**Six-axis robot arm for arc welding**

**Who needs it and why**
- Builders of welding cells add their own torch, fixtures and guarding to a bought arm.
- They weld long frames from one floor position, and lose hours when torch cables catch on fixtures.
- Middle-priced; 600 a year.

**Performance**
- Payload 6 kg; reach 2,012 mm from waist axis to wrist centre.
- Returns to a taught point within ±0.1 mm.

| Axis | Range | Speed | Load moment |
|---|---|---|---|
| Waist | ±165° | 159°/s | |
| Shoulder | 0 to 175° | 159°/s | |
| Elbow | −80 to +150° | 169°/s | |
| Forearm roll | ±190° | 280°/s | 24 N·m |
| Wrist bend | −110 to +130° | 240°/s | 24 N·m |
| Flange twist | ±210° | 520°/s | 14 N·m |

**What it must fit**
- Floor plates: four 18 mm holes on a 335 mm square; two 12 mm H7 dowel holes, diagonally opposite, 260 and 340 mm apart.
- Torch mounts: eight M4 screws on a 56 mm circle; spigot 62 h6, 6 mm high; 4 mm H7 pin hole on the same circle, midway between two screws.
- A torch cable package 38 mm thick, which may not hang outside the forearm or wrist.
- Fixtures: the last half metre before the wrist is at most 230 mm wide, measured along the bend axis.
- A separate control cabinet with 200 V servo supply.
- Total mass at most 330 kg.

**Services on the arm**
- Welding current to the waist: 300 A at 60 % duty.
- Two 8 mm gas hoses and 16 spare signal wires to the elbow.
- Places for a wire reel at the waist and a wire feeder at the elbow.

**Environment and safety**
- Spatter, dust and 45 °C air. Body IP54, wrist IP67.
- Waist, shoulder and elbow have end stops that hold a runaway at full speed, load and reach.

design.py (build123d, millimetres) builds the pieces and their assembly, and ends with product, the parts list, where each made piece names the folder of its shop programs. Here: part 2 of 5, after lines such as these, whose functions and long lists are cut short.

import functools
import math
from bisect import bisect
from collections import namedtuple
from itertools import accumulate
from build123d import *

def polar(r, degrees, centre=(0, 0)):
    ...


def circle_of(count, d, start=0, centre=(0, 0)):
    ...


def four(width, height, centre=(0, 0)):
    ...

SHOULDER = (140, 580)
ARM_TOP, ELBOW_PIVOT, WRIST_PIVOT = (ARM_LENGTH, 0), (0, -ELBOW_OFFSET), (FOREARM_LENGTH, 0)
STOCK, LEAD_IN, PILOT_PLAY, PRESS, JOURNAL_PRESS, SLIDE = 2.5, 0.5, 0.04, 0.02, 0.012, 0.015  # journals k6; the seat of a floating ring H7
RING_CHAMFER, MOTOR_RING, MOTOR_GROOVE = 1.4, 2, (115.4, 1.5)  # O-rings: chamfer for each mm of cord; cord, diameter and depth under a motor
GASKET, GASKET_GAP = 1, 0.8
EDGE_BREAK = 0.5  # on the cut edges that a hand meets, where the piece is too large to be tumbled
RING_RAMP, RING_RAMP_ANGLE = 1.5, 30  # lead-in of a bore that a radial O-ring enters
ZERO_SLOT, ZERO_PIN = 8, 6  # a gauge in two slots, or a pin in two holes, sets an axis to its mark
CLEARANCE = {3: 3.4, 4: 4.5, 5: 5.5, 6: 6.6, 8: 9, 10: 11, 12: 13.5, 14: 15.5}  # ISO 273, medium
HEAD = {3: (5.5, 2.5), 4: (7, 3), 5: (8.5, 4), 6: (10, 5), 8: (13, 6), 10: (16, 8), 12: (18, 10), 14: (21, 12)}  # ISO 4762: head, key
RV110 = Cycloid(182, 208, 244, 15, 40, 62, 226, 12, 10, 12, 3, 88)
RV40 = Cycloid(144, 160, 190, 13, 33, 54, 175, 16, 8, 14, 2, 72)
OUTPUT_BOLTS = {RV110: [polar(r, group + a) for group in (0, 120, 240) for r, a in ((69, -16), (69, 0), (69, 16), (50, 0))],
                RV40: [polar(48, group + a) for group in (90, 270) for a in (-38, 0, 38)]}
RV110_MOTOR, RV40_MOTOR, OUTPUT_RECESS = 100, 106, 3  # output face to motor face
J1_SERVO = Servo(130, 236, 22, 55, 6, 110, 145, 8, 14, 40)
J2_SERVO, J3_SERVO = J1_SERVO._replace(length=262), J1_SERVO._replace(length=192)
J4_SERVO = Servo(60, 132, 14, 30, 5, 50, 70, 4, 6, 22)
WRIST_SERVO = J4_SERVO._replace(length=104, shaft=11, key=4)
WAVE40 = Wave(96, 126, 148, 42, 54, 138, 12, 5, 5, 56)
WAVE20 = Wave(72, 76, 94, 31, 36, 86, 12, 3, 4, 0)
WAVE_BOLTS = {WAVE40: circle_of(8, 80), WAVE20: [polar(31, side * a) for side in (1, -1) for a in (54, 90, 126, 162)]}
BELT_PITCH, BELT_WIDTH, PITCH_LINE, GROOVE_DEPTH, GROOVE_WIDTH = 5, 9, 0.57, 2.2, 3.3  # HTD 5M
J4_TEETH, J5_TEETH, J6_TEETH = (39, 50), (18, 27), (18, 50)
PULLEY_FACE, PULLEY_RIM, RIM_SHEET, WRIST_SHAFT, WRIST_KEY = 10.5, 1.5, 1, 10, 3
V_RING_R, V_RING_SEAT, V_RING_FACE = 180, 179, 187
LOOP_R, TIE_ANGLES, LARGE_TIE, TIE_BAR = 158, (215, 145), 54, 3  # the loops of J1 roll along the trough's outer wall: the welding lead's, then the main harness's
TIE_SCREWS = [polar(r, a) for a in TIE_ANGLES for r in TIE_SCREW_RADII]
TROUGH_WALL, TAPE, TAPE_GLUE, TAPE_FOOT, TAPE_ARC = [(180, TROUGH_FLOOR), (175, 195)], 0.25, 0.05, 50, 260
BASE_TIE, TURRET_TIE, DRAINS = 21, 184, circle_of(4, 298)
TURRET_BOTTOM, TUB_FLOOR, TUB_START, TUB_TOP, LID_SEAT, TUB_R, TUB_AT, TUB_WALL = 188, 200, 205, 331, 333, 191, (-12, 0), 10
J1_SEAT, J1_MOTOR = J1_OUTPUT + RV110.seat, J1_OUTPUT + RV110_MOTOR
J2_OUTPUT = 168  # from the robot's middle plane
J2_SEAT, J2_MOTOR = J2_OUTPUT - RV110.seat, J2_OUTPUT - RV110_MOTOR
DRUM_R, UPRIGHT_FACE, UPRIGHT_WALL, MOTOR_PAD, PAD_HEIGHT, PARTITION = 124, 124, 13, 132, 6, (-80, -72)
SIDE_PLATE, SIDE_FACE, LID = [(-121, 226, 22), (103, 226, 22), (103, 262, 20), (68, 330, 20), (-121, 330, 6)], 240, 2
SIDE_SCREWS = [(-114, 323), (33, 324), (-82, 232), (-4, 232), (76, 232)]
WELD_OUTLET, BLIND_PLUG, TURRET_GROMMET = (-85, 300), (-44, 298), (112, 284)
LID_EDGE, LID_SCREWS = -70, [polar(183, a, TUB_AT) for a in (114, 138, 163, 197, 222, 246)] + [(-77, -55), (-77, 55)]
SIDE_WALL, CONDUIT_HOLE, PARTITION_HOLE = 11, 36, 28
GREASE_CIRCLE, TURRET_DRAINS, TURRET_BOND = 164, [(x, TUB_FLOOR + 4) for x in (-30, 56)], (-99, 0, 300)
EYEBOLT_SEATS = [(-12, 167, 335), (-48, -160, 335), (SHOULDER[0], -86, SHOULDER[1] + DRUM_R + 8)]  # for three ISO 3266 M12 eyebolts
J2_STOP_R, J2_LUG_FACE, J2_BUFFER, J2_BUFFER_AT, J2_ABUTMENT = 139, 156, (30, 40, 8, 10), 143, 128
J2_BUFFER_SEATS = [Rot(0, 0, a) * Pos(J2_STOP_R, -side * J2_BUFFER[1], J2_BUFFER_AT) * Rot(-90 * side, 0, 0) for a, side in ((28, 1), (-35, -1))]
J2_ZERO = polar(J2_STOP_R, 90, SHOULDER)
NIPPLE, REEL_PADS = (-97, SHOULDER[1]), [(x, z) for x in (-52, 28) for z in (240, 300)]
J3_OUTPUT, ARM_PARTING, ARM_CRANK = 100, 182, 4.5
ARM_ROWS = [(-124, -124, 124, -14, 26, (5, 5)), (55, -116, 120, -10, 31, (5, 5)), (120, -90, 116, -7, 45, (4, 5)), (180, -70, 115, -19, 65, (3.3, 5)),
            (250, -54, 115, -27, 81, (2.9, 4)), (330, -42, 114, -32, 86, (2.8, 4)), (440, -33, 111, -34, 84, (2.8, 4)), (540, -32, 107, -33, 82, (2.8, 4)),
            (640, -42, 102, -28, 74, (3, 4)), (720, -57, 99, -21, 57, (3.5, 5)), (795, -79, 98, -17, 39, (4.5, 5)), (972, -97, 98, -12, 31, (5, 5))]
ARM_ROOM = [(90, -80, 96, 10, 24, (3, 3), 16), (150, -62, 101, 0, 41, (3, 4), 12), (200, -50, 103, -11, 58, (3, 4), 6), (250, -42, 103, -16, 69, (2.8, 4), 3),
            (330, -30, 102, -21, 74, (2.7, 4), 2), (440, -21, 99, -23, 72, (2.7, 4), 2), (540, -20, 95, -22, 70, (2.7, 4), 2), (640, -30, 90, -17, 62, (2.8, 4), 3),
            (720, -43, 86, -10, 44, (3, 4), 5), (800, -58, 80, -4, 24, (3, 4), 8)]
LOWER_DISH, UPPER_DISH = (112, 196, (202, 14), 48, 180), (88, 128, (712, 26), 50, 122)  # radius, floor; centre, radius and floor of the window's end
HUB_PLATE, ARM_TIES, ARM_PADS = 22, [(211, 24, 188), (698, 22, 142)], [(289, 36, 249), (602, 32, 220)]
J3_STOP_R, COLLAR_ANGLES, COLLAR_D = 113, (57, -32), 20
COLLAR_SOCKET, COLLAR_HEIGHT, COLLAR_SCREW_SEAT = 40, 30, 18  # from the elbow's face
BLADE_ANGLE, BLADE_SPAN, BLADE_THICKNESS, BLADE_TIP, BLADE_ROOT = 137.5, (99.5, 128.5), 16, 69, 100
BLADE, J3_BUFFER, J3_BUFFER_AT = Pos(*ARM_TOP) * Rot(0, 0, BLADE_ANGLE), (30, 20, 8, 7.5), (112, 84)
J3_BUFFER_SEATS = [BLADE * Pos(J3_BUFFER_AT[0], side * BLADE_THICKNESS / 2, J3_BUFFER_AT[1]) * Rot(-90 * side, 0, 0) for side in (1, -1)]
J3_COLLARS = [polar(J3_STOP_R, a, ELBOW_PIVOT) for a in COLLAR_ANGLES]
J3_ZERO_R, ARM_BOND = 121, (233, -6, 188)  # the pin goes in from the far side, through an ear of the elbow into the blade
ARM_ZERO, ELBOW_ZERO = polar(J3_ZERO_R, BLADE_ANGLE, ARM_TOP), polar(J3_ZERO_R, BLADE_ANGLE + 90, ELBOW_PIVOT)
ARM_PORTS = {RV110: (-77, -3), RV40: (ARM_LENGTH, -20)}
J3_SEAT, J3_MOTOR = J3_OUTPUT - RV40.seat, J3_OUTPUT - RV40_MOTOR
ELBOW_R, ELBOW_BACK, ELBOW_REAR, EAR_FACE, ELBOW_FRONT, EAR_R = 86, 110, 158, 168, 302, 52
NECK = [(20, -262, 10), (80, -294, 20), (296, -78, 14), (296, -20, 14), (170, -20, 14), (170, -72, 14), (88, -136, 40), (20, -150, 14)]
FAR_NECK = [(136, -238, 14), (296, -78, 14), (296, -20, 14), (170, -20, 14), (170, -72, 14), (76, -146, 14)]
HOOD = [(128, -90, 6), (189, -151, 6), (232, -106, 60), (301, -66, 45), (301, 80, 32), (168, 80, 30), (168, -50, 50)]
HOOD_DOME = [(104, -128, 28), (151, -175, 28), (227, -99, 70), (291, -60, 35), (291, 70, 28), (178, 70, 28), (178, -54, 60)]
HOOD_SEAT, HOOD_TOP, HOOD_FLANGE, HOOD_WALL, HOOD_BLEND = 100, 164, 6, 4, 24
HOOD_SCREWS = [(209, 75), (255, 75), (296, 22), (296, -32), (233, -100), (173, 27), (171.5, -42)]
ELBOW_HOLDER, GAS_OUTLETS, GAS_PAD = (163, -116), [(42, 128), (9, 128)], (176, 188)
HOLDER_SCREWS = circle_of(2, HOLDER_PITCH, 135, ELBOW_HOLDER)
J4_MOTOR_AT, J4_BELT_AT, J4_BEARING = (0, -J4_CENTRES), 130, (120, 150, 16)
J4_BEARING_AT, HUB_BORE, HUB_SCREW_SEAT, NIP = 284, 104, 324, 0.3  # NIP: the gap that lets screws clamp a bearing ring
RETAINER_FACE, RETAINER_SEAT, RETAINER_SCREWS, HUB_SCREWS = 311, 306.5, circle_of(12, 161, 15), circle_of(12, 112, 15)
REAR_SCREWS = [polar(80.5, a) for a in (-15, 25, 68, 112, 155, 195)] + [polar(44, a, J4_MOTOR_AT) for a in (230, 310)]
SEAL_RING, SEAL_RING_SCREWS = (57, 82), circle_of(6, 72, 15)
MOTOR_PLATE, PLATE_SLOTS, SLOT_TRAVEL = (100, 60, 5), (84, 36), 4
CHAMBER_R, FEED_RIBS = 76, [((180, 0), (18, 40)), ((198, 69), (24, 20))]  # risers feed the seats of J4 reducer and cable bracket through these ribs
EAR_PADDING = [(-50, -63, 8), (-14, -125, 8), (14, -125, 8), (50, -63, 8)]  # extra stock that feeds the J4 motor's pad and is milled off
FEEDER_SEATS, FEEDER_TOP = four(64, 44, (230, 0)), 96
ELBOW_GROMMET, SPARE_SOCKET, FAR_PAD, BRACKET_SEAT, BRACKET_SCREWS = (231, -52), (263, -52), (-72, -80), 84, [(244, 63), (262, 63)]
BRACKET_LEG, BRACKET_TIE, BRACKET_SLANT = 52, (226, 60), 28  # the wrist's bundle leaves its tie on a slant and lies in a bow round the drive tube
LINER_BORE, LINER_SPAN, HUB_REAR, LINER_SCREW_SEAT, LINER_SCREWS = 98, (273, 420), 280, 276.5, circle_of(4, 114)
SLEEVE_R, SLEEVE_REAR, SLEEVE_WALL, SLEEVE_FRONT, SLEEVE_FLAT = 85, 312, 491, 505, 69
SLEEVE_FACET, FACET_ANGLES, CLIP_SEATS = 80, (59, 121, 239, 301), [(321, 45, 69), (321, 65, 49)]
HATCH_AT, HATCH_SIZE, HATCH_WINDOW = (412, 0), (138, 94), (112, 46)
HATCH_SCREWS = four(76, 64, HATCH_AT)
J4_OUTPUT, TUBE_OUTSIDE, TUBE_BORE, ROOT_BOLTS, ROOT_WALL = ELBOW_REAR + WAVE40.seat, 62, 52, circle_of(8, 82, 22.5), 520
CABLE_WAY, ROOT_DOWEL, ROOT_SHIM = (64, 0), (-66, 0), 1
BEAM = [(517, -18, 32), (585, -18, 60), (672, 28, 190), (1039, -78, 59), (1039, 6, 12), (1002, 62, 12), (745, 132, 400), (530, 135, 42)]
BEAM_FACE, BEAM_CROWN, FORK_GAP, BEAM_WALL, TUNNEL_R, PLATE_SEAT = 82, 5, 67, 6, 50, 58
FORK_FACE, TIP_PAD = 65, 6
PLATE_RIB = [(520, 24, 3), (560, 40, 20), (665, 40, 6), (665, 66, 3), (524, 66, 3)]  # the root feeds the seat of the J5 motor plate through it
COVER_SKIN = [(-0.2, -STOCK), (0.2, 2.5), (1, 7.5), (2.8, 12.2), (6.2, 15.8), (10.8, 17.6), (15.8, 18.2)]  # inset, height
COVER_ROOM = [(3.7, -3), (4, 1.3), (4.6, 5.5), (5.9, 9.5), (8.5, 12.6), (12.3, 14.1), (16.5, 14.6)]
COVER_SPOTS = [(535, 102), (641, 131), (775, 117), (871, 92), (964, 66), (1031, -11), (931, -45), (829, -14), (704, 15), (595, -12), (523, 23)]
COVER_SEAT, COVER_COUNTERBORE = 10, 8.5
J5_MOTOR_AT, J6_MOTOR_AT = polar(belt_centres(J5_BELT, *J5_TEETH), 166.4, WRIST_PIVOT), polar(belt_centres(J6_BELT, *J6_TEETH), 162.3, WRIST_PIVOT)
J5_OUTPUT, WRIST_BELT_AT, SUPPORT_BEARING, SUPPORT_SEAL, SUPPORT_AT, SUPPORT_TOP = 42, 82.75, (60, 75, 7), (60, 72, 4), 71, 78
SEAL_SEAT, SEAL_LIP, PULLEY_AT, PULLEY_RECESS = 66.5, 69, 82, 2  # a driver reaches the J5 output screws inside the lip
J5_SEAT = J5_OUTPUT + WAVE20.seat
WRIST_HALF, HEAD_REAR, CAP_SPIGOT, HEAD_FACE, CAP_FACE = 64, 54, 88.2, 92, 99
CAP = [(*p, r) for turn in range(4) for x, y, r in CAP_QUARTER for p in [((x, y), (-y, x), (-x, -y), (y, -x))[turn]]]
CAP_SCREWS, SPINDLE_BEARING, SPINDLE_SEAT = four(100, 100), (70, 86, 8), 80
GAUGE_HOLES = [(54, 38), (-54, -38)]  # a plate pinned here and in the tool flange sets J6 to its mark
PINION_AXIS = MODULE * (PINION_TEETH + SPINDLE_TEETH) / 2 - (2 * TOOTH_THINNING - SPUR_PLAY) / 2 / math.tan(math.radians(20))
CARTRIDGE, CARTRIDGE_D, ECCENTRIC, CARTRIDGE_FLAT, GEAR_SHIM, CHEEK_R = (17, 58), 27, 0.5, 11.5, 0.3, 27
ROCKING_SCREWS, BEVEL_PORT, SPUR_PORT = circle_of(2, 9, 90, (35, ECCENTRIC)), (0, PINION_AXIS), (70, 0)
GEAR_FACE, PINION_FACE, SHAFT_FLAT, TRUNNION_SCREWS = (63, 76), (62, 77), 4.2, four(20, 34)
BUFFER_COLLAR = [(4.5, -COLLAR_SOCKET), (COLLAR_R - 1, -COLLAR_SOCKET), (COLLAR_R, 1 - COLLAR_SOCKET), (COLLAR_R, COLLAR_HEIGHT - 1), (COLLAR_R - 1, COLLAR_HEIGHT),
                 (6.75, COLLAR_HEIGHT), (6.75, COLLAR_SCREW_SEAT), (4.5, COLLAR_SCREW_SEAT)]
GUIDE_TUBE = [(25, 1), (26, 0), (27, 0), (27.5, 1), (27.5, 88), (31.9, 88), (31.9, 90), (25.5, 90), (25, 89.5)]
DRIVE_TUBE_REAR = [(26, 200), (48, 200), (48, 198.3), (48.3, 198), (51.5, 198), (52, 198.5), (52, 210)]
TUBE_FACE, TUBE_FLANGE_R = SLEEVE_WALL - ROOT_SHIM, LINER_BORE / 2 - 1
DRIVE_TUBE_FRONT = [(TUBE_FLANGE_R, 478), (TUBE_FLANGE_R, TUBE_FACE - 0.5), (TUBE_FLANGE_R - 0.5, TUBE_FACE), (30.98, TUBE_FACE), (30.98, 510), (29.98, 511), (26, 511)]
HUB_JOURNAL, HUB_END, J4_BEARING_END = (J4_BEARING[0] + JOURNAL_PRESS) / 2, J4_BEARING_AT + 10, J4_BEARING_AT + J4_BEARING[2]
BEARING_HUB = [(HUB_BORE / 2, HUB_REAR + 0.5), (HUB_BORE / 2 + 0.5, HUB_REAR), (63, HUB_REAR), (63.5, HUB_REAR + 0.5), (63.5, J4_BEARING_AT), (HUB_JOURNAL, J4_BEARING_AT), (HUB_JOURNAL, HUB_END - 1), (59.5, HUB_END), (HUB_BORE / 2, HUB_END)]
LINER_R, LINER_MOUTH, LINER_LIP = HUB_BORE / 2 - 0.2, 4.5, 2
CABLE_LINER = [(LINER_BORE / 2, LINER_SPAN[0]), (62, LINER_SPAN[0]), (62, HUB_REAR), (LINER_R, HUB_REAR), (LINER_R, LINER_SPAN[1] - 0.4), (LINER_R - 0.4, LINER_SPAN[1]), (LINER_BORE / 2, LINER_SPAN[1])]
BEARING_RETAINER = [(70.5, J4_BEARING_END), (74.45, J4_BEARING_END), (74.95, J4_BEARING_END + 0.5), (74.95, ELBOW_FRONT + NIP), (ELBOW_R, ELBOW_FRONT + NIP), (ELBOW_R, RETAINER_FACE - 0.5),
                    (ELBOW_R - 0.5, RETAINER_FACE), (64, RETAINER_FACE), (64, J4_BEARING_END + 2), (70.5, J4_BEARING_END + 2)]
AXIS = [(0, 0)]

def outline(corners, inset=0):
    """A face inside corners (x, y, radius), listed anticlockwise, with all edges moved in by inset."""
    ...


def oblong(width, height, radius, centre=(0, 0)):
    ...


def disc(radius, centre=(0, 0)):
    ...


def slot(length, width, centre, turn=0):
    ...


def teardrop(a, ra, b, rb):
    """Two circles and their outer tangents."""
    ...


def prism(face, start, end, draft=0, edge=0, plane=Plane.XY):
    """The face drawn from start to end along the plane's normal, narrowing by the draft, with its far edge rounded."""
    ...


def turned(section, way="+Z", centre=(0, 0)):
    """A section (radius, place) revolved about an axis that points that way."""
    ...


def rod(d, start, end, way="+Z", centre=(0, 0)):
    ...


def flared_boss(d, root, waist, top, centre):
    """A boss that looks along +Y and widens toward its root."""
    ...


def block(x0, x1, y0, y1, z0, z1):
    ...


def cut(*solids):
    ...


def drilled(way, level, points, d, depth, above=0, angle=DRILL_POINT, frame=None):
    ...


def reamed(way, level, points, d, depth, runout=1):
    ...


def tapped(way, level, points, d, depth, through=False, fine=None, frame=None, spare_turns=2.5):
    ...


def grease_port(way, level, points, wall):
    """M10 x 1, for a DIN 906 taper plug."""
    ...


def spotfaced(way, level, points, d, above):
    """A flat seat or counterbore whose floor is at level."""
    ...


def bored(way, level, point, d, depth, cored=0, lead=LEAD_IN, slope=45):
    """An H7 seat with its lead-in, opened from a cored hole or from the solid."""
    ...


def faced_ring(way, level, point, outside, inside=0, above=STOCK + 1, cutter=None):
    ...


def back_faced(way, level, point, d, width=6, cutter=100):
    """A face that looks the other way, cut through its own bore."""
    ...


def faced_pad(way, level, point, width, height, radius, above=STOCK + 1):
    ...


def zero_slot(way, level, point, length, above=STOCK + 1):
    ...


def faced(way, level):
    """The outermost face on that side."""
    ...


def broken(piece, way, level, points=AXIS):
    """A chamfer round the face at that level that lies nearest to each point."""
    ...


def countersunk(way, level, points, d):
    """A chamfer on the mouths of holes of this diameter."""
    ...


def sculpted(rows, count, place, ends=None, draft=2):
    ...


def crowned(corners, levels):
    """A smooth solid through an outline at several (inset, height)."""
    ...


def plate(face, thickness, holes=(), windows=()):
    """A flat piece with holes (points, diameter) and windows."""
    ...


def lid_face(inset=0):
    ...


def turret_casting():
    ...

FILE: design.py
def make_turret():
    with BuildPart() as turret:
        add(turret_casting())
        faced("-Z", J1_SEAT)
        faced_ring("-Z", V_RING_FACE, (0, 0), 432, 2 * V_RING_R - 8)
        zero_slot("-Z", TUB_START + 7, (-208, 0), 20, 8)
        bored("-Z", J1_SEAT, (0, 0), RV110.body, 24, RV110.body - 2 * STOCK, RING_RAMP, RING_RAMP_ANGLE)
        tapped("-Z", J1_SEAT, circle_of(RV110.count, RV110.circle, 15), 10, 18)
        tapped("-Z", TURRET_TIE, TIE_SCREWS, 5, 10.5)
        drilled("+Y", TUB_R + 2, TURRET_DRAINS, 9, 42, angle=118)
        bored("-Z", J1_SEAT + 38, (0, 0), J1_SERVO.pilot, 26, J1_SERVO.pilot - 2 * STOCK, 0)
        back_faced("-Z", J1_MOTOR, (0, 0), 182)
        back_faced("-Z", J1_MOTOR - MOTOR_GROOVE[1], (0, 0), MOTOR_GROOVE[0])
        tapped("+Z", J1_MOTOR, circle_of(4, J1_SERVO.circle, 45), 8, 14)
        grease_port("-Z", J1_SEAT + 38, circle_of(2, GREASE_CIRCLE, 90), 16)
        faced_pad("+Z", LID_SEAT, (-150, 0), 166, 420, 25)
        tapped("+Z", LID_SEAT, LID_SCREWS, 5, 8.5)
        spotfaced("+Z", TURRET_BOND[2], [TURRET_BOND[:2]], 14, 3)
        tapped("+Z", TURRET_BOND[2], [TURRET_BOND[:2]], 5, 11)
        for x, y, top in EYEBOLT_SEATS:
            tapped("+Z", top, [(x, y)], 12, 22)
            countersunk("+Z", top, [(x, y)], 12)
        faced("-Y", -SIDE_FACE)
        tapped("-Y", -SIDE_FACE, SIDE_SCREWS, 5, 10)
        faced_ring("-Y", -J2_SEAT, SHOULDER, 2 * DRUM_R + 2, 176)
        bored("-Y", -J2_SEAT, SHOULDER, RV110.body, 24, RV110.body - 2 * STOCK, RING_RAMP, RING_RAMP_ANGLE)
        reamed("-Y", -UPRIGHT_FACE, [J2_ZERO], ZERO_PIN, 19)
        tapped("-Y", -J2_SEAT, circle_of(RV110.count, RV110.circle, 15, SHOULDER), 10, 18)
        faced_pad("+Y", -J2_MOTOR, SHOULDER, MOTOR_PAD + 24, MOTOR_PAD + 24, 25)
        faced_ring("+Y", -J2_MOTOR - MOTOR_GROOVE[1], SHOULDER, MOTOR_GROOVE[0], 96)
        bored("-Y", 38 - J2_SEAT, SHOULDER, J2_SERVO.pilot, 26, J2_SERVO.pilot - 2 * STOCK, 0)
        tapped("+Y", -J2_MOTOR, circle_of(4, J2_SERVO.circle, 45, SHOULDER), 8, 14)
        grease_port("+Y", -J2_MOTOR - PAD_HEIGHT, circle_of(2, GREASE_CIRCLE + 12, 90, SHOULDER), 16)
        tapped("+Y", 194, REEL_PADS, 8, 10)
        countersunk("+Y", 194, REEL_PADS, 8)
        tapped("-X", SHOULDER[0] - DRUM_R, [NIPPLE], 6, 26, through=True)
    return turret.part


def make_turret_side_plate():
    return plate(outline(SIDE_PLATE), LID, [(SIDE_SCREWS, CLEARANCE[5]), ([WELD_OUTLET], 24.4), ([BLIND_PLUG], 20)])


def turret_top_plate_blank():
    return plate(lid_face(), LID, [(LID_SCREWS, CLEARANCE[5])])


def make_turret_top_plate():
    with BuildPart() as lid:
        add(turret_top_plate_blank())
        broken(lid, "+Z", LID)
    return lid.part


def make_side_plate_gasket():
    return plate(outline(SIDE_PLATE), GASKET, [(SIDE_SCREWS, CLEARANCE[5])], [outline(SIDE_PLATE, SIDE_WALL)])


def make_top_plate_gasket():
    return plate(lid_face(), GASKET, [(LID_SCREWS, CLEARANCE[5])], [lid_face(13)])


# ---- Lower arm
ARM_SLANT = Pos(0, 0, ARM_PARTING) * Rot(0, ARM_CRANK, 0)
HUBS = [((0, 0), LOWER_DISH, RV110, J2_OUTPUT), (ARM_TOP, UPPER_DISH, RV40, J3_OUTPUT)]


@functools.cache
def lower_arm_skin():
    with BuildPart() as skin:
        add(sculpted(ARM_ROWS, 44, ARM_SLANT, ends=(124, 104)))
        for centre, _, reducer, output in HUBS:
            add(prism(disc(reducer.output / 2 + 11, centre), output + 18, output - OUTPUT_RECESS - STOCK, 7))
            cut(prism(disc(reducer.output / 2 - STOCK, centre), output - OUTPUT_RECESS - STOCK, output - STOCK, 7))
        add(turned([(J2_STOP_R - 13, J2_ABUTMENT), (J2_STOP_R + 20, J2_ABUTMENT), (J2_STOP_R + 25, J2_OUTPUT + 2), (J2_STOP_R - 13, J2_OUTPUT + 2)])
            - [seat * block(-400, 400, -50, 50, 0, 400) for seat in J2_BUFFER_SEATS])  # abutment of the shoulder stop
        add(BLADE * prism(oblong(BLADE_SPAN[1] - BLADE_SPAN[0] + 10, BLADE_THICKNESS + 15, 10, (sum(BLADE_SPAN) / 2, 0)), J3_OUTPUT + 19, BLADE_TIP - STOCK, 6))
        add([prism(oblong(34, 64, 9, (x, y)), top - 24, top + STOCK, 9) for x, y, top in ARM_PADS])
    return skin.part


@functools.cache
def lower_arm_casting():
    with BuildPart() as hollow:
        add(sculpted(ARM_ROOM, 20, ARM_SLANT))
        for centre, (radius, floor, end, end_radius, end_floor), _, _ in HUBS:
            add(prism(teardrop(centre, radius - 9, end, end_radius), end_floor, 280))
            cut(rod(2 * radius + 2, 60, floor, centre=centre))
            add(prism(disc(radius, centre), 280, floor, 0, 4))
        cut(*[prism(disc(11, (x, y + s * LARGE_TIE / 2)), top - 60, top + 2, 2) for x, y, top in ARM_TIES for s in (-1, 1)])
        cut(prism(disc(10, ARM_BOND[:2]), ARM_BOND[2] - 60, ARM_BOND[2] + 2, 1))
    with BuildPart() as casting:
        add(lower_arm_skin())
        cut(hollow.part)
    return casting.part


def make_lower_arm():
    with BuildPart() as arm:
        add(lower_arm_casting())
        for centre, dish, reducer, output in HUBS:
            bolts = [(centre[0] + x, y) for x, y in OUTPUT_BOLTS[reducer]]
            faced_ring("-Z", output - OUTPUT_RECESS, centre, reducer.output + 22, reducer.output - 14)
            bored("-Z", output - OUTPUT_RECESS, centre, reducer.output, OUTPUT_RECESS)
            drilled("-Z", output, bolts, CLEARANCE[reducer.bolt], 29)
            drilled("-Z", output, [ARM_PORTS[reducer]], 22, 4, above=STOCK, angle=118)
            grease_port("+Z", dish[1], [ARM_PORTS[reducer]], dish[1] - output - 7)
            countersunk("+Z", dish[1], [ARM_PORTS[reducer]], 10)
            spotfaced("+Z", output + HUB_PLATE, bolts, HEAD[reducer.bolt][0] + 3, 7)
            countersunk("+Z", dish[1], bolts, HEAD[reducer.bolt][0] + 3)
        for seat in J2_BUFFER_SEATS:
            tapped("+Z", 0, AXIS, J2_BUFFER[2], 14, frame=seat)
        reamed("-Z", J2_ABUTMENT, [(J2_STOP_R, 0)], ZERO_PIN, 12, 0.2)
        faced_pad("-Z", BLADE_TIP, polar(sum(BLADE_SPAN) / 2, BLADE_ANGLE, ARM_TOP), 42, 42, 6)
        cut(*[BLADE * block(BLADE_SPAN[0] - 5, BLADE_SPAN[1] + 5, side * BLADE_THICKNESS / 2, side * 20, BLADE_TIP, BLADE_ROOT) for side in (1, -1)])
        broken(arm, "-Z", BLADE_TIP)
        tapped("+Z", 0, AXIS, J3_BUFFER[2], BLADE_THICKNESS, through=True, frame=J3_BUFFER_SEATS[1])
        reamed("-Z", BLADE_TIP, [ARM_ZERO], ZERO_PIN, 9, 0.2)
        spotfaced("+Z", ARM_BOND[2], [ARM_BOND[:2]], 19, 3)
        tapped("+Z", ARM_BOND[2], [ARM_BOND[:2]], 5, 11)
        for x, y, top in ARM_PADS:
            faced_pad("+Z", top, (x, y), 44, 74, 10, above=8)
            broken(arm, "+Z", top)
            tapped("+Z", top, holes := circle_of(2, 36, 90, (x, y)), 6, 9)
            countersunk("+Z", top, holes, 6)
        for x, y, top in ARM_TIES:
            drilled("+Z", top, circle_of(2, LARGE_TIE, 90, (x, y)), 4, 53, above=2)  # drains
            spotfaced("+Z", top, circle_of(2, LARGE_TIE, 90, (x, y)), 19, 3)
            tapped("+Z", top, circle_of(2, LARGE_TIE, 90, (x, y)), 6, 12)
    return arm.part


# ---- Elbow
def belt_case(inset=0):
    return teardrop((0, 0), ELBOW_R - inset, J4_MOTOR_AT, EAR_R - inset)


def collar_bosses():
    """The sockets of the J3 stop, each with a buttress behind it"""
    return [prism(teardrop(p, nose, polar(r, a + side * turn, ELBOW_PIVOT), root), 0, J3_SEAT + 2, 1)
            for p, a, side in zip(J3_COLLARS, COLLAR_ANGLES, (-1, 1)) for nose, r, turn, root in ((17, 85, 0, 22), (16.5, 100, 18, 16))]


@functools.cache
def elbow_neck():
    with BuildPart() as neck:
        add(prism(disc(99, ELBOW_PIVOT), 0, J3_SEAT + STOCK, 1))
        add(prism(oblong(MOTOR_PAD, MOTOR_PAD, 10, ELBOW_PIVOT), 0, J3_MOTOR - STOCK, 2))
        add(prism(outline(NECK), 0, 62, 1.5, 4))
        add(prism(outline(FAR_NECK), 0, -34, 3, 8))
        add(prism(outline([(-103, -244, 4), (0, -244, 4), (0, -140, 4), (-103, -140, 4)]), 0, 16, 2, 2))
        add(prism(oblong(64, 36, 4, (23, -133)), 0, 24, 2, 2))
        add(prism(teardrop(ELBOW_ZERO, 9, polar(92, BLADE_ANGLE + 90, ELBOW_PIVOT), 10), 0, J3_SEAT + 2, 1))
        cut(prism(outline(NECK, 13), 63, 57, 20) - rod(212, 0, 70, centre=ELBOW_PIVOT))
        add(collar_bosses())
    return neck.part


@functools.cache
def elbow_casting():
    rear = ELBOW_REAR - STOCK
    with BuildPart() as hollow:
        add(prism(outline(NECK, 9), 8, 50))
        add(prism(outline(FAR_NECK, 9), 9, -26))
        cut(rod(196, -40, 70, centre=ELBOW_PIVOT), *collar_bosses())
        add(prism(outline(HOOD, 12), 32, HOOD_SEAT + 5))
        cut(rod(2 * ELBOW_R - 2, 100, 320, "+X"), rod(2 * ELBOW_R + 20, 100, ELBOW_REAR + 6, "+X"), block(160, 310, BRACKET_LEG + 6, 90, 0, BRACKET_SEAT))
        cut(*[prism(oblong(*size, 5, at), ELBOW_R - 6, HOOD_SEAT + 6) for at, size in FEED_RIBS])
        add(turned([(0, 178), (CHAMBER_R - 5, 178), (CHAMBER_R, 183), (CHAMBER_R, 276), (0, 276)], "+X") - block(210, 285, -80, -34, FAR_PAD[0], -90))  # cable chamber
        add(prism(oblong(70, 122, 10, (244, -4)), 0, HOOD_SEAT))
        add(prism(oblong(62, 28, 8, (247, -52)), FAR_PAD[0], 5))
        add([rod(WAVE40.body - 2 * STOCK, 100, 200, "+X"), rod(140, 270, 320, "+X"), rod(J4_BEARING[1] - 2 * STOCK, ELBOW_FRONT - 15, 320, "+X"), rod(2 * ELBOW_R + 8, 100, rear, "+X")])
        add([rod(RV40.body - 2 * STOCK, 16, 80, centre=ELBOW_PIVOT), rod(J3_SERVO.pilot - 2 * STOCK, -20, 20, centre=ELBOW_PIVOT)])
    with BuildPart() as casting:
        add(elbow_neck())
        add(rod(2 * ELBOW_R, rear, ELBOW_FRONT + STOCK, "+X"))
        add(prism(belt_case(), rear, EAR_FACE - 1, plane=Plane.YZ))
        add([prism(oblong(102, 64, 6, J4_MOTOR_AT), EAR_FACE - EDGE_BREAK, end, slope, plane=Plane.YZ) for end, slope in ((ELBOW_REAR + 1, 0), (EAR_FACE + 1.5, 45))])
        add(prism(outline(HOOD), 20, HOOD_SEAT + STOCK))
        add(prism(oblong(74, 42, 12, (247, -52)), 0, FAR_PAD[1], 0, 3))
        add([flared_boss(20, 70, FEEDER_TOP - 7, FEEDER_TOP + STOCK, p) for p in FEEDER_SEATS])
        cut(*hollow.solids())
        add(prism(outline(EAR_PADDING), rear, rear - STOCK, 30, plane=Plane.YZ))
    return casting.part

def make_elbow_housing():
    with BuildPart() as elbow:
        add(elbow_casting())
        faced("+Z", HOOD_SEAT)
        faced_ring("+Z", J3_SEAT, ELBOW_PIVOT, 262, 150)
        broken(elbow, "+Z", J3_SEAT)
        bored("+Z", J3_SEAT, ELBOW_PIVOT, RV40.body, 23, RV40.body - 2 * STOCK, RING_RAMP, RING_RAMP_ANGLE)
        bored("+Z", 16, ELBOW_PIVOT, J3_SERVO.pilot, 26, J3_SERVO.pilot - 2 * STOCK, 0)
        tapped("+Z", J3_SEAT, circle_of(RV40.count, RV40.circle, 11.25, ELBOW_PIVOT), 8, 18)
        for p in J3_COLLARS:
            bored("+Z", J3_SEAT, p, COLLAR_D, COLLAR_SOCKET)
        tapped("+Z", J3_SEAT - COLLAR_SOCKET, J3_COLLARS, 8, 15)
        reamed("+Z", J3_SEAT, [ELBOW_ZERO], ZERO_PIN, 20)
        drilled("-Z", 0, [ELBOW_ZERO], ZERO_PIN + 1, J3_SEAT - 18)
        countersunk("-Z", 0, [ELBOW_ZERO], ZERO_PIN + 1)
        tapped("+Z", HOOD_SEAT, HOOD_SCREWS + HOLDER_SCREWS, 4, 11)
        tapped("+Z", BRACKET_SEAT, BRACKET_SCREWS, 4, 10)
        faced_pad("-Z", J3_MOTOR, ELBOW_PIVOT, MOTOR_PAD + 4, MOTOR_PAD + 4, 10)
        broken(elbow, "-Z", J3_MOTOR)
        faced_ring("-Z", J3_MOTOR + MOTOR_GROOVE[1], ELBOW_PIVOT, MOTOR_GROOVE[0], 96)
        tapped("-Z", J3_MOTOR, circle_of(4, J3_SERVO.circle, 45, ELBOW_PIVOT), 8, 14)
        grease_port("-Z", 0, circle_of(2, 144, 90, ELBOW_PIVOT), 16)
        drilled("-Z", FAR_PAD[1], [ELBOW_GROMMET], 22, 9)
        tapped("-Z", FAR_PAD[1], [SPARE_SOCKET], 20, 8, through=True, fine=1.5)
        faced("+X", ELBOW_FRONT)
        broken(elbow, "+X", ELBOW_FRONT)
        zero_slot("-Z", 3 - ELBOW_R, (ELBOW_FRONT - 4, 0), 24)
        bored("+X", ELBOW_FRONT, (0, 0), J4_BEARING[1], ELBOW_FRONT - J4_BEARING_AT, J4_BEARING[1] - 12)
        tapped("+X", ELBOW_FRONT, RETAINER_SCREWS, 4, 13)
        faced_pad("+X", EAR_FACE, J4_MOTOR_AT, 130, 84, 25)
        faced_pad("-X", ELBOW_REAR, (0, -105), 176, 190, 10, above=14)
        faced_ring("-X", ELBOW_REAR, (0, 0), 2 * ELBOW_R + 4, 100)
        bored("-X", ELBOW_REAR, (0, 0), WAVE40.body, 21, WAVE40.body - 2 * STOCK)
        bored("-X", ELBOW_REAR, J4_MOTOR_AT, 36, 12, lead=0)
        tapped("-X", ELBOW_REAR, circle_of(WAVE40.count, WAVE40.circle, 15) + REAR_SCREWS, 5, 11)
        tapped("-X", ELBOW_REAR, four(*PLATE_SLOTS, J4_MOTOR_AT), 4, 12, through=True)
        faced("+Y", FEEDER_TOP)
        broken(elbow, "+Y", FEEDER_TOP, FEEDER_SEATS)
        tapped("+Y", FEEDER_TOP, FEEDER_SEATS, 6, 12)
        countersunk("+Y", FEEDER_TOP, FEEDER_SEATS, 6)
    return elbow.part


REAR_COVER_RIM, REAR_COVER_SEAT = ELBOW_REAR - GASKET_GAP, ELBOW_BACK + 11


def elbow_rear_cover_skin():
    return prism(belt_case(), REAR_COVER_RIM + STOCK, ELBOW_BACK, 1.5, 12, Plane.YZ)


@functools.cache
def elbow_rear_cover_casting():
    rim = REAR_COVER_RIM + STOCK
    with BuildPart() as casting:
        add(elbow_rear_cover_skin())
        cut(prism(belt_case(4.5), rim, ELBOW_BACK + 4.5, 1.5, 8, Plane.YZ)
            - [prism(disc(7.5, p), ELBOW_BACK, rim + 1, 1.5, plane=Plane.YZ) for p in REAR_SCREWS] - prism(disc(SEAL_RING[1] / 2 + 1), ELBOW_BACK, ELBOW_BACK + 10.5, 8, plane=Plane.YZ))
        cut(prism(disc(25), ELBOW_BACK + 11, ELBOW_BACK - 1, 3, plane=Plane.YZ))
    return casting.part


def make_elbow_rear_cover():
    with BuildPart() as cover:
        add(elbow_rear_cover_casting())
        faced("+X", REAR_COVER_RIM)
        faced_ring("+X", J4_OUTPUT - WAVE40.length - 7, (0, 0), WAVE40.flange + 3, WAVE40.flange - 37, above=19)  # room for the reducer and its screws
        drilled("+X", REAR_COVER_RIM, REAR_SCREWS, CLEARANCE[5], 48)
        spotfaced("-X", REAR_COVER_SEAT, REAR_SCREWS, 10, REAR_COVER_SEAT - ELBOW_BACK + 1)
        bored("-X", ELBOW_BACK, (0, 0), SEAL_RING[0], 11.5, 48, 0)
        bored("-X", ELBOW_BACK, (0, 0), 63, 5, SEAL_RING[0])
        tapped("-X", ELBOW_BACK, SEAL_RING_SCREWS, 3, 7)
    return cover.part


def make_seal_ring():
    """Keeps the torch line off the guide tube's seal."""
    return plate(disc(SEAL_RING[1] / 2), LID, [(AXIS, SEAL_RING[0]), (SEAL_RING_SCREWS, CLEARANCE[3])])


def rim_gasket(outside, inside, screws, screw, boss):
    with BuildSketch() as window:
        add(inside)
        with Locations(*screws):
            Circle(boss, mode=Mode.SUBTRACT)
        fillet([v for v in window.vertices() if any(abs(math.dist((v.X, v.Y), p) - boss) < 1e-3 for p in screws) and inside.outer_wire().distance_to(v) < 1e-3], 1)
    return plate(outside, GASKET, [(screws, CLEARANCE[screw])], window.faces())


def make_rear_cover_gasket():
    return rim_gasket(belt_case(), belt_case(5), REAR_SCREWS, 5, 6)


SPOUT = Pos(*ELBOW_HOLDER) * Rot(0, 0, 45)


@functools.cache
def elbow_side_cover_skin():
    with BuildPart() as skin:
        add(prism(outline(HOOD_DOME), HOOD_SEAT, HOOD_TOP, 2, HOOD_BLEND))
        cut(SPOUT * block(-80, -6, -60, 60, 0, 200))
        add(prism(outline(HOOD), HOOD_SEAT - STOCK, HOOD_SEAT + HOOD_FLANGE, 2))
    return skin.part


@functools.cache
def elbow_side_cover_casting():
    with BuildPart() as casting:
        add(elbow_side_cover_skin())
        cut(prism(outline(HOOD_DOME, HOOD_WALL), HOOD_SEAT - STOCK - 1, HOOD_TOP - HOOD_WALL, 2, HOOD_BLEND - HOOD_WALL))
        add([rod(24, *GAS_PAD, "+X", p) for p in GAS_OUTLETS])
    return casting.part


def make_elbow_side_cover():
    with BuildPart() as cover:
        add(elbow_side_cover_casting())
        faced("-Z", HOOD_SEAT)
        drilled("-Z", HOOD_SEAT, HOOD_SCREWS, CLEARANCE[4], HOOD_FLANGE + 1)
        drilled("-X", GAS_PAD[0], GAS_OUTLETS, 14.5, 13)
    return cover.part


def make_side_cover_gasket():
    return plate(outline(HOOD, -0.5), GASKET, [(HOOD_SCREWS + HOLDER_SCREWS, CLEARANCE[4])], [outline(HOOD, 12.5)])


def motor_plate_blank(slot_angle):
    width, height, thickness = MOTOR_PLATE
    with BuildPart() as blank:
        with BuildSketch():
            RectangleRounded(width, height, 5)
            Circle(J4_SERVO.pilot / 2 + 0.1, mode=Mode.SUBTRACT)
            with Locations(*four(*PLATE_SLOTS)):
                SlotCenterToCenter(SLOT_TRAVEL, CLEARANCE[4], rotation=slot_angle, mode=Mode.SUBTRACT)
        extrude(amount=thickness)
    return blank.part


def motor_plate(slot_angle):
    with BuildPart() as mount:
        add(motor_plate_blank(slot_angle))
        tapped("+Z", MOTOR_PLATE[2], circle_of(4, J4_SERVO.circle, 45), 4, MOTOR_PLATE[2], through=True)
    return mount.part


def make_j4_motor_plate():
    return motor_plate(90)


def make_wrist_motor_plate():
    return motor_plate(0)


BRACKET_SHEET, BRACKET_BEND, BRACKET_FOOT, BRACKET_SPAN, BRACKET_TIP = 2, 2, 67.5, (213, 269), 50
BRACKET_SLOTS = circle_of(2, 12, BRACKET_SLANT, BRACKET_TIE)


def make_cable_bracket():
    t, r = BRACKET_SHEET, BRACKET_BEND
    with BuildPart() as bracket:
        with BuildSketch(Plane.YZ.offset(BRACKET_SPAN[0])) as side:
            Polygon((BRACKET_LEG, BRACKET_TIP), (BRACKET_LEG + t, BRACKET_TIP), (BRACKET_LEG + t, BRACKET_SEAT), (BRACKET_FOOT, BRACKET_SEAT),
                    (BRACKET_FOOT, BRACKET_SEAT + t), (BRACKET_LEG, BRACKET_SEAT + t), align=None)
            fillet(side.vertices().sort_by_distance((BRACKET_LEG + t, BRACKET_SEAT))[0], r)
            fillet(side.vertices().sort_by_distance((BRACKET_LEG, BRACKET_SEAT + t))[0], r + t)
        extrude(amount=BRACKET_SPAN[1] - BRACKET_SPAN[0])
        cut(*[prism(slot(7, 3, p, 90 + BRACKET_SLANT), -40, -60, plane=Plane.XZ) for p in BRACKET_SLOTS])
        with Locations(*[(*p, BRACKET_SEAT + t) for p in BRACKET_SCREWS]):
            Hole(CLEARANCE[4] / 2)
    return bracket.part


def lathe_piece(section):
    with BuildPart() as piece:
        with BuildSketch(Plane.XZ):
            Polygon(*section, align=None)
        revolve(axis=Axis.Z)
    return piece.part


def make_buffer_collar():
    return lathe_piece(BUFFER_COLLAR)


def make_guide_tube():
    return lathe_piece(GUIDE_TUBE)


DRIVE_TUBE_WAIST = [(34, 210), (32.5, 212), (TUBE_OUTSIDE / 2, 224), (TUBE_OUTSIDE / 2, 464), (32.5, 476), (34, 478)]


def make_drive_tube():
    with BuildPart() as tube:
        add(lathe_piece(DRIVE_TUBE_REAR + DRIVE_TUBE_WAIST + DRIVE_TUBE_FRONT))
        drilled("-Z", J4_OUTPUT, WAVE_BOLTS[WAVE40], CLEARANCE[5], 11)
        drilled("+Z", TUBE_FACE, WAVE_BOLTS[WAVE40], 10, 13)  # ways for the driver
        tapped("+Z", TUBE_FACE, ROOT_BOLTS, 6, 12, through=True)
    return tube.part


def make_root_shim():
    """Its thickness is chosen at assembly, so that the drive tube neither pulls nor pushes on the reducer."""
    return plate(disc(TUBE_FLANGE_R - 0.5), ROOT_SHIM, [(AXIS, TUBE_OUTSIDE + 1), (ROOT_BOLTS, CLEARANCE[6])])


def make_bearing_hub():
    with BuildPart() as hub:
        add(lathe_piece(BEARING_HUB))
        tapped("+Z", HUB_END, HUB_SCREWS, 4, 14, through=True)
        tapped("-Z", HUB_REAR, LINER_SCREWS, 3, 5.5)
    return hub.part


def make_cable_liner():
    """Guides the wrist's bundle through the J4 bearing and past the hub's screws"""
    with BuildPart() as liner:
        add(lathe_piece(CABLE_LINER))
        for end, radius in ((0, LINER_MOUTH), (-1, LINER_LIP)):
            fillet(liner.faces().sort_by(Axis.Z)[end].inner_wires()[0].edges(), radius)
        spotfaced("-Z", LINER_SCREW_SEAT, LINER_SCREWS, 6, LINER_SCREW_SEAT - LINER_SPAN[0])
        drilled("-Z", LINER_SCREW_SEAT, LINER_SCREWS, CLEARANCE[3], 4)
    return liner.part


def make_tube_tape():
    with BuildPart() as tape:
        with BuildSketch(Plane.XZ):
            tube = Polygon(*DRIVE_TUBE_REAR, *DRIVE_TUBE_WAIST, *DRIVE_TUBE_FRONT, align=None, mode=Mode.PRIVATE)
            offset(tube, 2 * TAPE, mode=Mode.ADD)
            add(tube, mode=Mode.SUBTRACT)
            Polygon((29, 226), (60, 226), (60, TUBE_FACE - 2), (29, TUBE_FACE - 2), align=None, mode=Mode.INTERSECT)
        revolve(axis=Axis.Z)
    return tape.part


def make_bearing_retainer():
    with BuildPart() as retainer:
        add(lathe_piece(BEARING_RETAINER))
        spotfaced("+Z", RETAINER_SEAT, RETAINER_SCREWS, 7.5, RETAINER_FACE - RETAINER_SEAT)
        drilled("+Z", RETAINER_SEAT, RETAINER_SCREWS, CLEARANCE[4], 5)
    return retainer.part


# ---- Pulleys
def pulley_radius(teeth):
    return teeth * BELT_PITCH / math.tau - PITCH_LINE


def pulley_section(teeth, bore, hub=0, hub_length=0, recess=0):
    """The toothed face starts at 0 and ends at the rim that guides the belt; the hub lies beyond the rim."""
    r, b, rim = pulley_radius(teeth), bore / 2, PULLEY_FACE + PULLEY_RIM
    back = [(hub / 2, rim), (hub / 2, rim + hub_length), (b + 0.3, rim + hub_length), (b, rim + hub_length - 0.3)] if hub else [(9, rim), (9, rim - recess), (b, rim - recess)] if recess else [(b, rim)]
    return [(b, 0.3), (b + 0.3, 0), (r, 0), (r, PULLEY_FACE), (r + 2, PULLEY_FACE), (r + 2, rim), *back]


J4_MOTOR_PULLEY = pulley_section(J4_TEETH[0], J4_SERVO.shaft, 28, 24)
J4_INPUT_PULLEY = pulley_section(J4_TEETH[1], 59)
WRIST_MOTOR_PULLEY = pulley_section(J5_TEETH[0], WRIST_SERVO.shaft, 24, 14)
J5_INPUT_PULLEY, J6_INPUT_PULLEY = (pulley_section(teeth[1], WRIST_SHAFT, recess=PULLEY_RECESS) for teeth in (J5_TEETH, J6_TEETH))
SET_SCREW_AT, J4_PULLEY_SCREWS, RIM_SCREWS = 20, circle_of(6, 66), circle_of(2, 17.5, 90)


def key_top(shaft, key):
    """The height of a DIN 6885 key over the axis."""
    return shaft / 2 + 0.4 * key


def pulley(profile, teeth, shaft=0, key=0, hub=0, screws=()):
    with BuildPart() as wheel:
        add(lathe_piece(profile))
        with BuildSketch():
            with PolarLocations(pulley_radius(teeth) - GROOVE_DEPTH + 4, teeth):
                SlotOverall(8, GROOVE_WIDTH)
        extrude(amount=PULLEY_FACE, mode=Mode.SUBTRACT)
        if key:
            cut(block(0, key_top(shaft, key) + 0.2, -key / 2, key / 2, -2, 40))
        if hub:
            tapped("+X", hub / 2, [(0, SET_SCREW_AT)], 4, hub / 2 - key_top(shaft, key), through=True)
        if screws:
            drilled("-Z", 0, screws, CLEARANCE[3], 13)
    return wheel.part


def make_j4_motor_pulley():
    return pulley(J4_MOTOR_PULLEY, J4_TEETH[0], J4_SERVO.shaft, J4_SERVO.key, 28)


def make_j4_input_pulley():
    return pulley(J4_INPUT_PULLEY, J4_TEETH[1], screws=J4_PULLEY_SCREWS)


def make_wrist_motor_pulley():
    with BuildPart() as wheel:
        add(pulley(WRIST_MOTOR_PULLEY, J5_TEETH[0], WRIST_SERVO.shaft, WRIST_SERVO.key, 24))
        tapped("-Z", 0, RIM_SCREWS, 3, 8)
    return wheel.part


def make_j5_input_pulley():
    return pulley(J5_INPUT_PULLEY, J5_TEETH[1], WRIST_SHAFT, WRIST_KEY)


def make_j6_input_pulley():
    return pulley(J6_INPUT_PULLEY, J6_TEETH[1], WRIST_SHAFT, WRIST_KEY)


def make_motor_pulley_rim():
    return plate(disc(pulley_radius(J5_TEETH[0]) + 2), RIM_SHEET, [(RIM_SCREWS, CLEARANCE[3])])


def input_pulley_rim(teeth):
    """The second rim, clamped between the pulley and its shoulder."""
    with BuildSketch() as keyed_bore:
        Circle(WRIST_SHAFT / 2 + 0.1)
        Rectangle(key_top(WRIST_SHAFT, WRIST_KEY) + 0.4, WRIST_KEY + 0.4, align=(Align.MIN, Align.CENTER))
    return plate(disc(pulley_radius(teeth) + 2), RIM_SHEET, windows=keyed_bore.faces())


def make_j5_pulley_rim():
    return input_pulley_rim(J5_TEETH[1])


def make_j6_pulley_rim():
    return input_pulley_rim(J6_TEETH[1])


# ---- Sleeve and forearm
JOURNAL = HUB_END + NIP
SLEEVE_JOURNAL = [(59.5, JOURNAL), *[((J4_BEARING[0] - PILOT_PLAY) / 2, u) for u in (JOURNAL + 1, J4_BEARING_END)], (63.5, J4_BEARING_END), (63.5, SLEEVE_REAR - 0.8), (64.3, SLEEVE_REAR),
                  (SLEEVE_R + 1, SLEEVE_REAR)]
SLEEVE_BORE = [(HUB_BORE / 2 + 0.5, JOURNAL), (HUB_BORE / 2, JOURNAL + 0.5), (HUB_BORE / 2, SLEEVE_WALL), (31.5, SLEEVE_WALL), (TUBE_OUTSIDE / 2, SLEEVE_WALL + 0.5), (TUBE_OUTSIDE / 2, SLEEVE_FRONT - 1), (32, SLEEVE_FRONT)]


@functools.cache
def sleeve_skin():
    with BuildPart() as skin:
        add(turned([(0, JOURNAL - STOCK), (66, JOURNAL - STOCK), (66, SLEEVE_REAR - STOCK), (SLEEVE_R - 4, SLEEVE_REAR - STOCK), (SLEEVE_R, SLEEVE_REAR + 1.5),
                    (SLEEVE_R, SLEEVE_FRONT - 1.5), (SLEEVE_R - 4, SLEEVE_FRONT + STOCK), (0, SLEEVE_FRONT + STOCK)], "+X"))
        scoop = prism(outline([(339, SLEEVE_FLAT - 1, 6), (485, SLEEVE_FLAT - 1, 6), (497, 110, 3), (327, 110, 3)]), -90, 90, plane=Plane.XZ)
        cut(scoop, scoop.mirror(Plane.XY), *[Rot(a, 0, 0) * Pos(0, 0, SLEEVE_FACET - SLEEVE_FLAT + 1) * scoop for a in FACET_ANGLES])
        add([prism(oblong(*HATCH_SIZE, 20, HATCH_AT), side * (SLEEVE_FLAT - 2), side * (SLEEVE_FLAT + 1.5), 3) for side in (1, -1)])
    return skin.part


@functools.cache
def sleeve_casting():
    with BuildPart() as casting:
        add(sleeve_skin())
        bore, wall = HUB_BORE / 2 - STOCK, HUB_SCREW_SEAT + STOCK
        cut((turned([(0, 280), (bore, 280), (bore, wall), (74, wall), (79, wall + 5), (79, 490), (75, 494), (51.5, 494), (50, SLEEVE_WALL - STOCK), (28.5, SLEEVE_WALL - STOCK), (28.5, 520), (0, 520)], "+X")
             & block(270, 530, -90, 90, -60, 60)) - [Rot(a, 0, 0) * block(270, 530, -90, 90, SLEEVE_FACET - 6, 90) for a in FACET_ANGLES])
        cut(prism(oblong(*HATCH_WINDOW, 14, HATCH_AT), -80, 80))
    return casting.part


def make_sleeve():
    with BuildPart() as sleeve:
        add(sleeve_casting())
        cut(turned([(0, 270), (SLEEVE_R + 1, 270), *reversed(SLEEVE_JOURNAL), *SLEEVE_BORE, (0, SLEEVE_FRONT)], "+X"), rod(200, SLEEVE_FRONT, 520, "+X"))
        for way, level in (("+Z", SLEEVE_FLAT), ("-Z", -SLEEVE_FLAT)):
            faced_pad(way, level, HATCH_AT, HATCH_SIZE[0] + 2, HATCH_SIZE[1] + 8, 10)
            tapped(way, level, HATCH_SCREWS, 5, 9, through=True)
        drilled("+X", SLEEVE_FRONT, ROOT_BOLTS, CLEARANCE[6], 15)
        drilled("+X", SLEEVE_FRONT, HUB_SCREWS, 7.5, 12)  # ways for the driver
        back_faced("-X", HUB_SCREW_SEAT, (0, 0), 122, cutter=80)
        drilled("-X", JOURNAL, HUB_SCREWS, CLEARANCE[4], 31)
        zero_slot("-Z", 3 - SLEEVE_R, (SLEEVE_REAR + 4, 0), 24)
        for x, y, seat in CLIP_SEATS:
            spotfaced("+Z", seat, [(x, y)], 8, 11)
            tapped("+Z", seat, [(x, y)], 4, 9.5)
        drilled("+X", SLEEVE_FRONT, [CABLE_WAY], 20, 12)
        reamed("+X", SLEEVE_FRONT, [ROOT_DOWEL], 6, 8, 0.2)
    return sleeve.part


def make_sleeve_cover():
    return plate(oblong(*HATCH_SIZE, 20, HATCH_AT), LID, [(HATCH_SCREWS, CLEARANCE[5])])


def make_sleeve_gasket():
    return plate(oblong(*HATCH_SIZE, 20, HATCH_AT), GASKET, [(HATCH_SCREWS, CLEARANCE[5])], [oblong(*HATCH_WINDOW, 14, HATCH_AT)])


COVER_SCREWS = [tuple(round(c, 1) for c in outline(BEAM, 5.5).outer_wire().closest_points(Vertex(x, y, 0))[0])[:2] for x, y in COVER_SPOTS]
COVER_RIM = BEAM_FACE + GASKET_GAP
TOP_BOSSES, BOTTOM_BOSSES = [(834, z) for z in (-71, 71)], [(730, z) for z in (-68, 68)]


@functools.cache
def forearm_skin():
    reach = BEAM_FACE + STOCK
    return crowned(BEAM, [(BEAM_CROWN * ((z / BEAM_FACE) ** 2 - 1), z) for z in (-reach, 0, reach)])


@functools.cache
def forearm_casting():
    with BuildPart() as pocket:
        add(prism(outline(BEAM, BEAM_WALL - 1), PLATE_SEAT - 2, 90))
        cut(prism(outline([(700, 40, 3), (1100, 40, 3), (1100, FORK_GAP + BEAM_WALL, 3), (845, FORK_GAP + BEAM_WALL, 100)]), -200, 200, plane=Plane.XZ))
        cut(*[rod(10, 40, 95, centre=p) for p in COVER_SCREWS])
        cut(rod(96, 40, J5_SEAT + 2, centre=WRIST_PIVOT))
    with BuildPart() as casting:
        add(forearm_skin())
        add(turned([(0, SLEEVE_FRONT - STOCK), (SLEEVE_R - 4, SLEEVE_FRONT - STOCK), (SLEEVE_R, SLEEVE_FRONT + 1.5), (SLEEVE_R, 512), (81, 516), (78, 610), (0, 610)], "+X")
            & prism(outline([(490, -100, 3), (508, -100, 3), (560, -39, 150), (604, -4, 3), (604, 100, 3), (490, 100, 3)]), -BEAM_FACE - STOCK, BEAM_FACE + STOCK))
        cut(pocket.part, pocket.part.mirror(Plane.XY))
        add([prism(oblong(102, 62, 6, at), side * (PLATE_SEAT - 3), side * (PLATE_SEAT + 1.5)) for at, side in ((J5_MOTOR_AT, -1), (J6_MOTOR_AT, 1))])
        add(prism(outline(PLATE_RIB), 3 - PLATE_SEAT, -PLATE_SEAT - 1.5))
        cut(prism(outline([(532, 34, 8), (764, 34, 8), (764, 122, 10), (700, 129, 100), (536, 131, 38)]), -TUNNEL_R, TUNNEL_R) - rod(2 * (TUNNEL_R + 5), 500, 800, "+X"))  # motor room
        cut(prism(oblong(68, 64, 5, J5_MOTOR_AT), -45, -62), prism(oblong(68, 64, 5, J6_MOTOR_AT), 45, 62))
        cut(prism(oblong(104, 70, 14, (597, 85)), 45, 62), prism(oblong(78, 74, 10, (708, 82)), -45, -70))  # ways to the motors' plugs
        cut(rod(2 * TUNNEL_R, ROOT_WALL, 900, "+X"), block(560, 900, -70, 0, -TUNNEL_R, TUNNEL_R), rod(TUBE_BORE, 490, 530, "+X"))  # channel of the torch line
        cut(prism(outline([(771, -44, 42), (850, -FORK_GAP, 150), (1100, -FORK_GAP, 3), (1100, FORK_GAP, 3), (850, FORK_GAP, 150), (771, 44, 42)]), -200, 200, plane=Plane.XZ))
        add([flared_boss(17, 106, 113.5, 115, p) for p in TOP_BOSSES] + [rod(17, 1, 13, "+Y", p) for p in BOTTOM_BOSSES])
        add([rod(88, FORK_FACE + EDGE_BREAK, SUPPORT_TOP + 2, centre=WRIST_PIVOT), rod(96, -J5_SEAT, -FORK_FACE, centre=WRIST_PIVOT)])
        add(prism(disc(44, WRIST_PIVOT), FORK_FACE + EDGE_BREAK, FORK_FACE - STOCK, 45))  # the facing cut runs out in this cast chamfer
        add((prism(outline(BEAM, -TIP_PAD), -FORK_GAP, -BEAM_FACE) - prism(outline(BEAM, 2), 0, -90)) & prism(slot(50, 13, (0, -74.5)), 1000, 1060, plane=Plane.YZ))
        cut(rod(WAVE20.body - 2 * STOCK, -90, 0, centre=WRIST_PIVOT), rod(SEAL_LIP - 2 * STOCK, 0, 90, centre=WRIST_PIVOT))
    return casting.part


def make_forearm():
    with BuildPart() as forearm:
        add(forearm_casting())
        for way, side, motor, seat in (("+Z", 1, J6_MOTOR_AT, SUPPORT_TOP), ("-Z", -1, J5_MOTOR_AT, J5_SEAT)):
            faced(way, side * BEAM_FACE)
            tapped(way, side * BEAM_FACE, COVER_SCREWS, 4, 11)
            faced_pad(way, side * PLATE_SEAT, motor, 105, 65, 6)
            tapped(way, side * PLATE_SEAT, four(*PLATE_SLOTS, motor), 4, 8, through=True)
            faced_ring(way, side * seat, WRIST_PIVOT, 96.5, 50, above=BEAM_FACE - seat)
        bored("+Z", SUPPORT_TOP, WRIST_PIVOT, SUPPORT_BEARING[1] + SLIDE, SUPPORT_BEARING[2] + 0.5, SEAL_LIP - 2 * STOCK)  # the outer ring floats, as the reducer locates the wrist
        bored("+Z", SUPPORT_AT - 0.5, WRIST_PIVOT, SUPPORT_SEAL[1], SUPPORT_SEAL[2], SEAL_LIP - 2 * STOCK)
        bored("+Z", SEAL_SEAT, WRIST_PIVOT, SEAL_LIP, 5, SEAL_LIP - 2 * STOCK, 0)
        back_faced("+Z", FORK_FACE, WRIST_PIVOT, 93, cutter=63)
        zero_slot("-Z", -FORK_GAP, (BEAM[3][0] + 8, 0), 14, BEAM_FACE - FORK_GAP)
        bored("-Z", -J5_SEAT, WRIST_PIVOT, WAVE20.body, 9, WAVE20.body - 2 * STOCK, RING_CHAMFER)
        tapped("-Z", -J5_SEAT, circle_of(WAVE20.count, WAVE20.circle, 15, WRIST_PIVOT), 3, 8, through=True)
        faced("-X", SLEEVE_FRONT)
        bored("-X", SLEEVE_FRONT, (0, 0), TUBE_OUTSIDE, 7, TUBE_BORE)
        drilled("-X", SLEEVE_FRONT, ROOT_BOLTS, CLEARANCE[6], 16)
        drilled("-X", SLEEVE_FRONT, [CABLE_WAY], 18, 30)
        reamed("-X", SLEEVE_FRONT, [ROOT_DOWEL], 6, 9)
        for way, level, bosses, depth in (("+Y", 115, TOP_BOSSES, 6), ("-Y", 1, BOTTOM_BOSSES, 7)):
            tapped(way, level, bosses, 5, depth)
            countersunk(way, level, bosses, 5)
    return forearm.part


def forearm_cover_skin():
    return crowned(BEAM, COVER_SKIN)


@functools.cache
def forearm_cover_room():
    return crowned(BEAM, COVER_ROOM) - [prism(disc(5.6, p), 17, -4, 2) for p in COVER_SCREWS]


@functools.cache
def forearm_cover_casting():
    with BuildPart() as casting:
        add(forearm_cover_skin())
        cut(forearm_cover_room())
    return casting.part


def forearm_cover(side):
    inward, outward = ("-Z", "+Z")[::side]
    with BuildPart() as cover:
        add(forearm_cover_casting())
        if side < 0:
            mirror(about=Plane.XY, mode=Mode.REPLACE)
        faced(inward, 0)
        drilled(inward, 0, COVER_SCREWS, CLEARANCE[4], 12)
        spotfaced(outward, side * COVER_SEAT, COVER_SCREWS, COVER_COUNTERBORE, 9)
    return cover.part


def make_near_forearm_cover():
    return forearm_cover(1)


def make_far_forearm_cover():
    return forearm_cover(-1)


def make_forearm_gasket():
    return rim_gasket(outline(BEAM), outline(BEAM, 4.5), COVER_SCREWS, 4, 5)


# ---- Wrist
@functools.cache
def wrist_skin():
    with BuildPart() as skin:
        add(prism(outline(CAP), 81, HEAD_FACE + 1, plane=Plane.YZ))
        add(prism(disc(57), 82, HEAD_REAR, 6, 6, Plane.YZ))
        add([prism(oblong(116, 16, 7.5, (0, side * 50)), 82, 64, 3, 4, Plane.YZ) for side in (1, -1)])
        add([prism(oblong(16, 44, 4, (side * 55.5, 0)), 82, 58, 0, 3, Plane.YZ) for side in (1, -1)])
        add(prism(outline([(-21, -20, 6), (-8, -CHEEK_R, 14), (10, -CHEEK_R + 2, 10), (18, -18, 10), (82, -18, 3), (82, 18, 3), (18, 18, 10), (10, CHEEK_R - 2, 10), (-8, CHEEK_R, 14), (-21, 20, 6)]), 25, WRIST_HALF + 1))
        add(prism(teardrop((0, 0), 41, (25, 0), 36), -30, -J5_OUTPUT - 3) + block(20, 62, -30, 30, -30, -J5_OUTPUT + 1))
    return skin.part


WRIST_CORE = [(0, HEAD_REAR), (24.5, HEAD_REAR), (24.5, 62), (39.5, 62), (39.5, HEAD_FACE + 1), (0, HEAD_FACE + 1)]


@functools.cache
def wrist_casting():
    with BuildPart() as casting:
        add(wrist_skin())
        cut(turned(WRIST_CORE, "+X"))
    return casting.part

def make_wrist_housing():
    shaft = (0, PINION_AXIS)
    with BuildPart() as wrist:
        add(wrist_casting())
        faced("+X", HEAD_FACE)
        bored("+X", HEAD_FACE, (0, 0), 81, HEAD_FACE - 61, 49, 0)
        bored("+X", HEAD_FACE, (0, 0), SPINDLE_BEARING[1], HEAD_FACE - SPINDLE_SEAT, 81, 1.5 * RING_CHAMFER)
        bored("+X", 61, (0, 0), 52, 8, 49, 0)
        bored("+X", 61, (0, 0), 58, 4, 52)
        tapped("+X", HEAD_FACE, CAP_SCREWS, 4, 10)
        reamed("+X", HEAD_FACE, GAUGE_HOLES, 4, 7)
        faced_pad("-X", -20, shaft, 64, 52, 8)
        bored("-X", -20, shaft, 32, 34)
        bored("-X", 14, (ECCENTRIC, PINION_AXIS), CARTRIDGE_D, CARTRIDGE[1] + GEAR_SHIM - 14)
        spotfaced("-X", PINION_FACE[1] + 1, [shaft], 18, PINION_FACE[1] + 1 - CARTRIDGE[1])
        faced("+Z", WRIST_HALF)
        bored("+Z", WRIST_HALF, (0, 0), 28, 3.5, lead=RING_CHAMFER)
        spotfaced("+Z", WRIST_HALF - 9, AXIS, 20, 5.5)
        tapped("+Z", WRIST_HALF, TRUNNION_SCREWS, 4, 9)
        tapped("+Z", WRIST_HALF, ROCKING_SCREWS, 4, 7, through=True)
        tapped("+Z", WRIST_HALF, [SPUR_PORT], 6, 10, through=True)
        tapped("+Y", CHEEK_R, [BEVEL_PORT], 6, 11, through=True)
        zero_slot("-Z", 2.5 - WRIST_HALF, (86, 0), 20)
        faced_pad("-Z", -J5_OUTPUT - 2, (3, 0), 96, 92, 8)
        bored("-Z", -J5_OUTPUT - 2, (0, 0), WAVE20.output, 2, lead=0.3)
        drilled("-Z", -J5_OUTPUT, WAVE_BOLTS[WAVE20], CLEARANCE[4], 13)
    return wrist.part
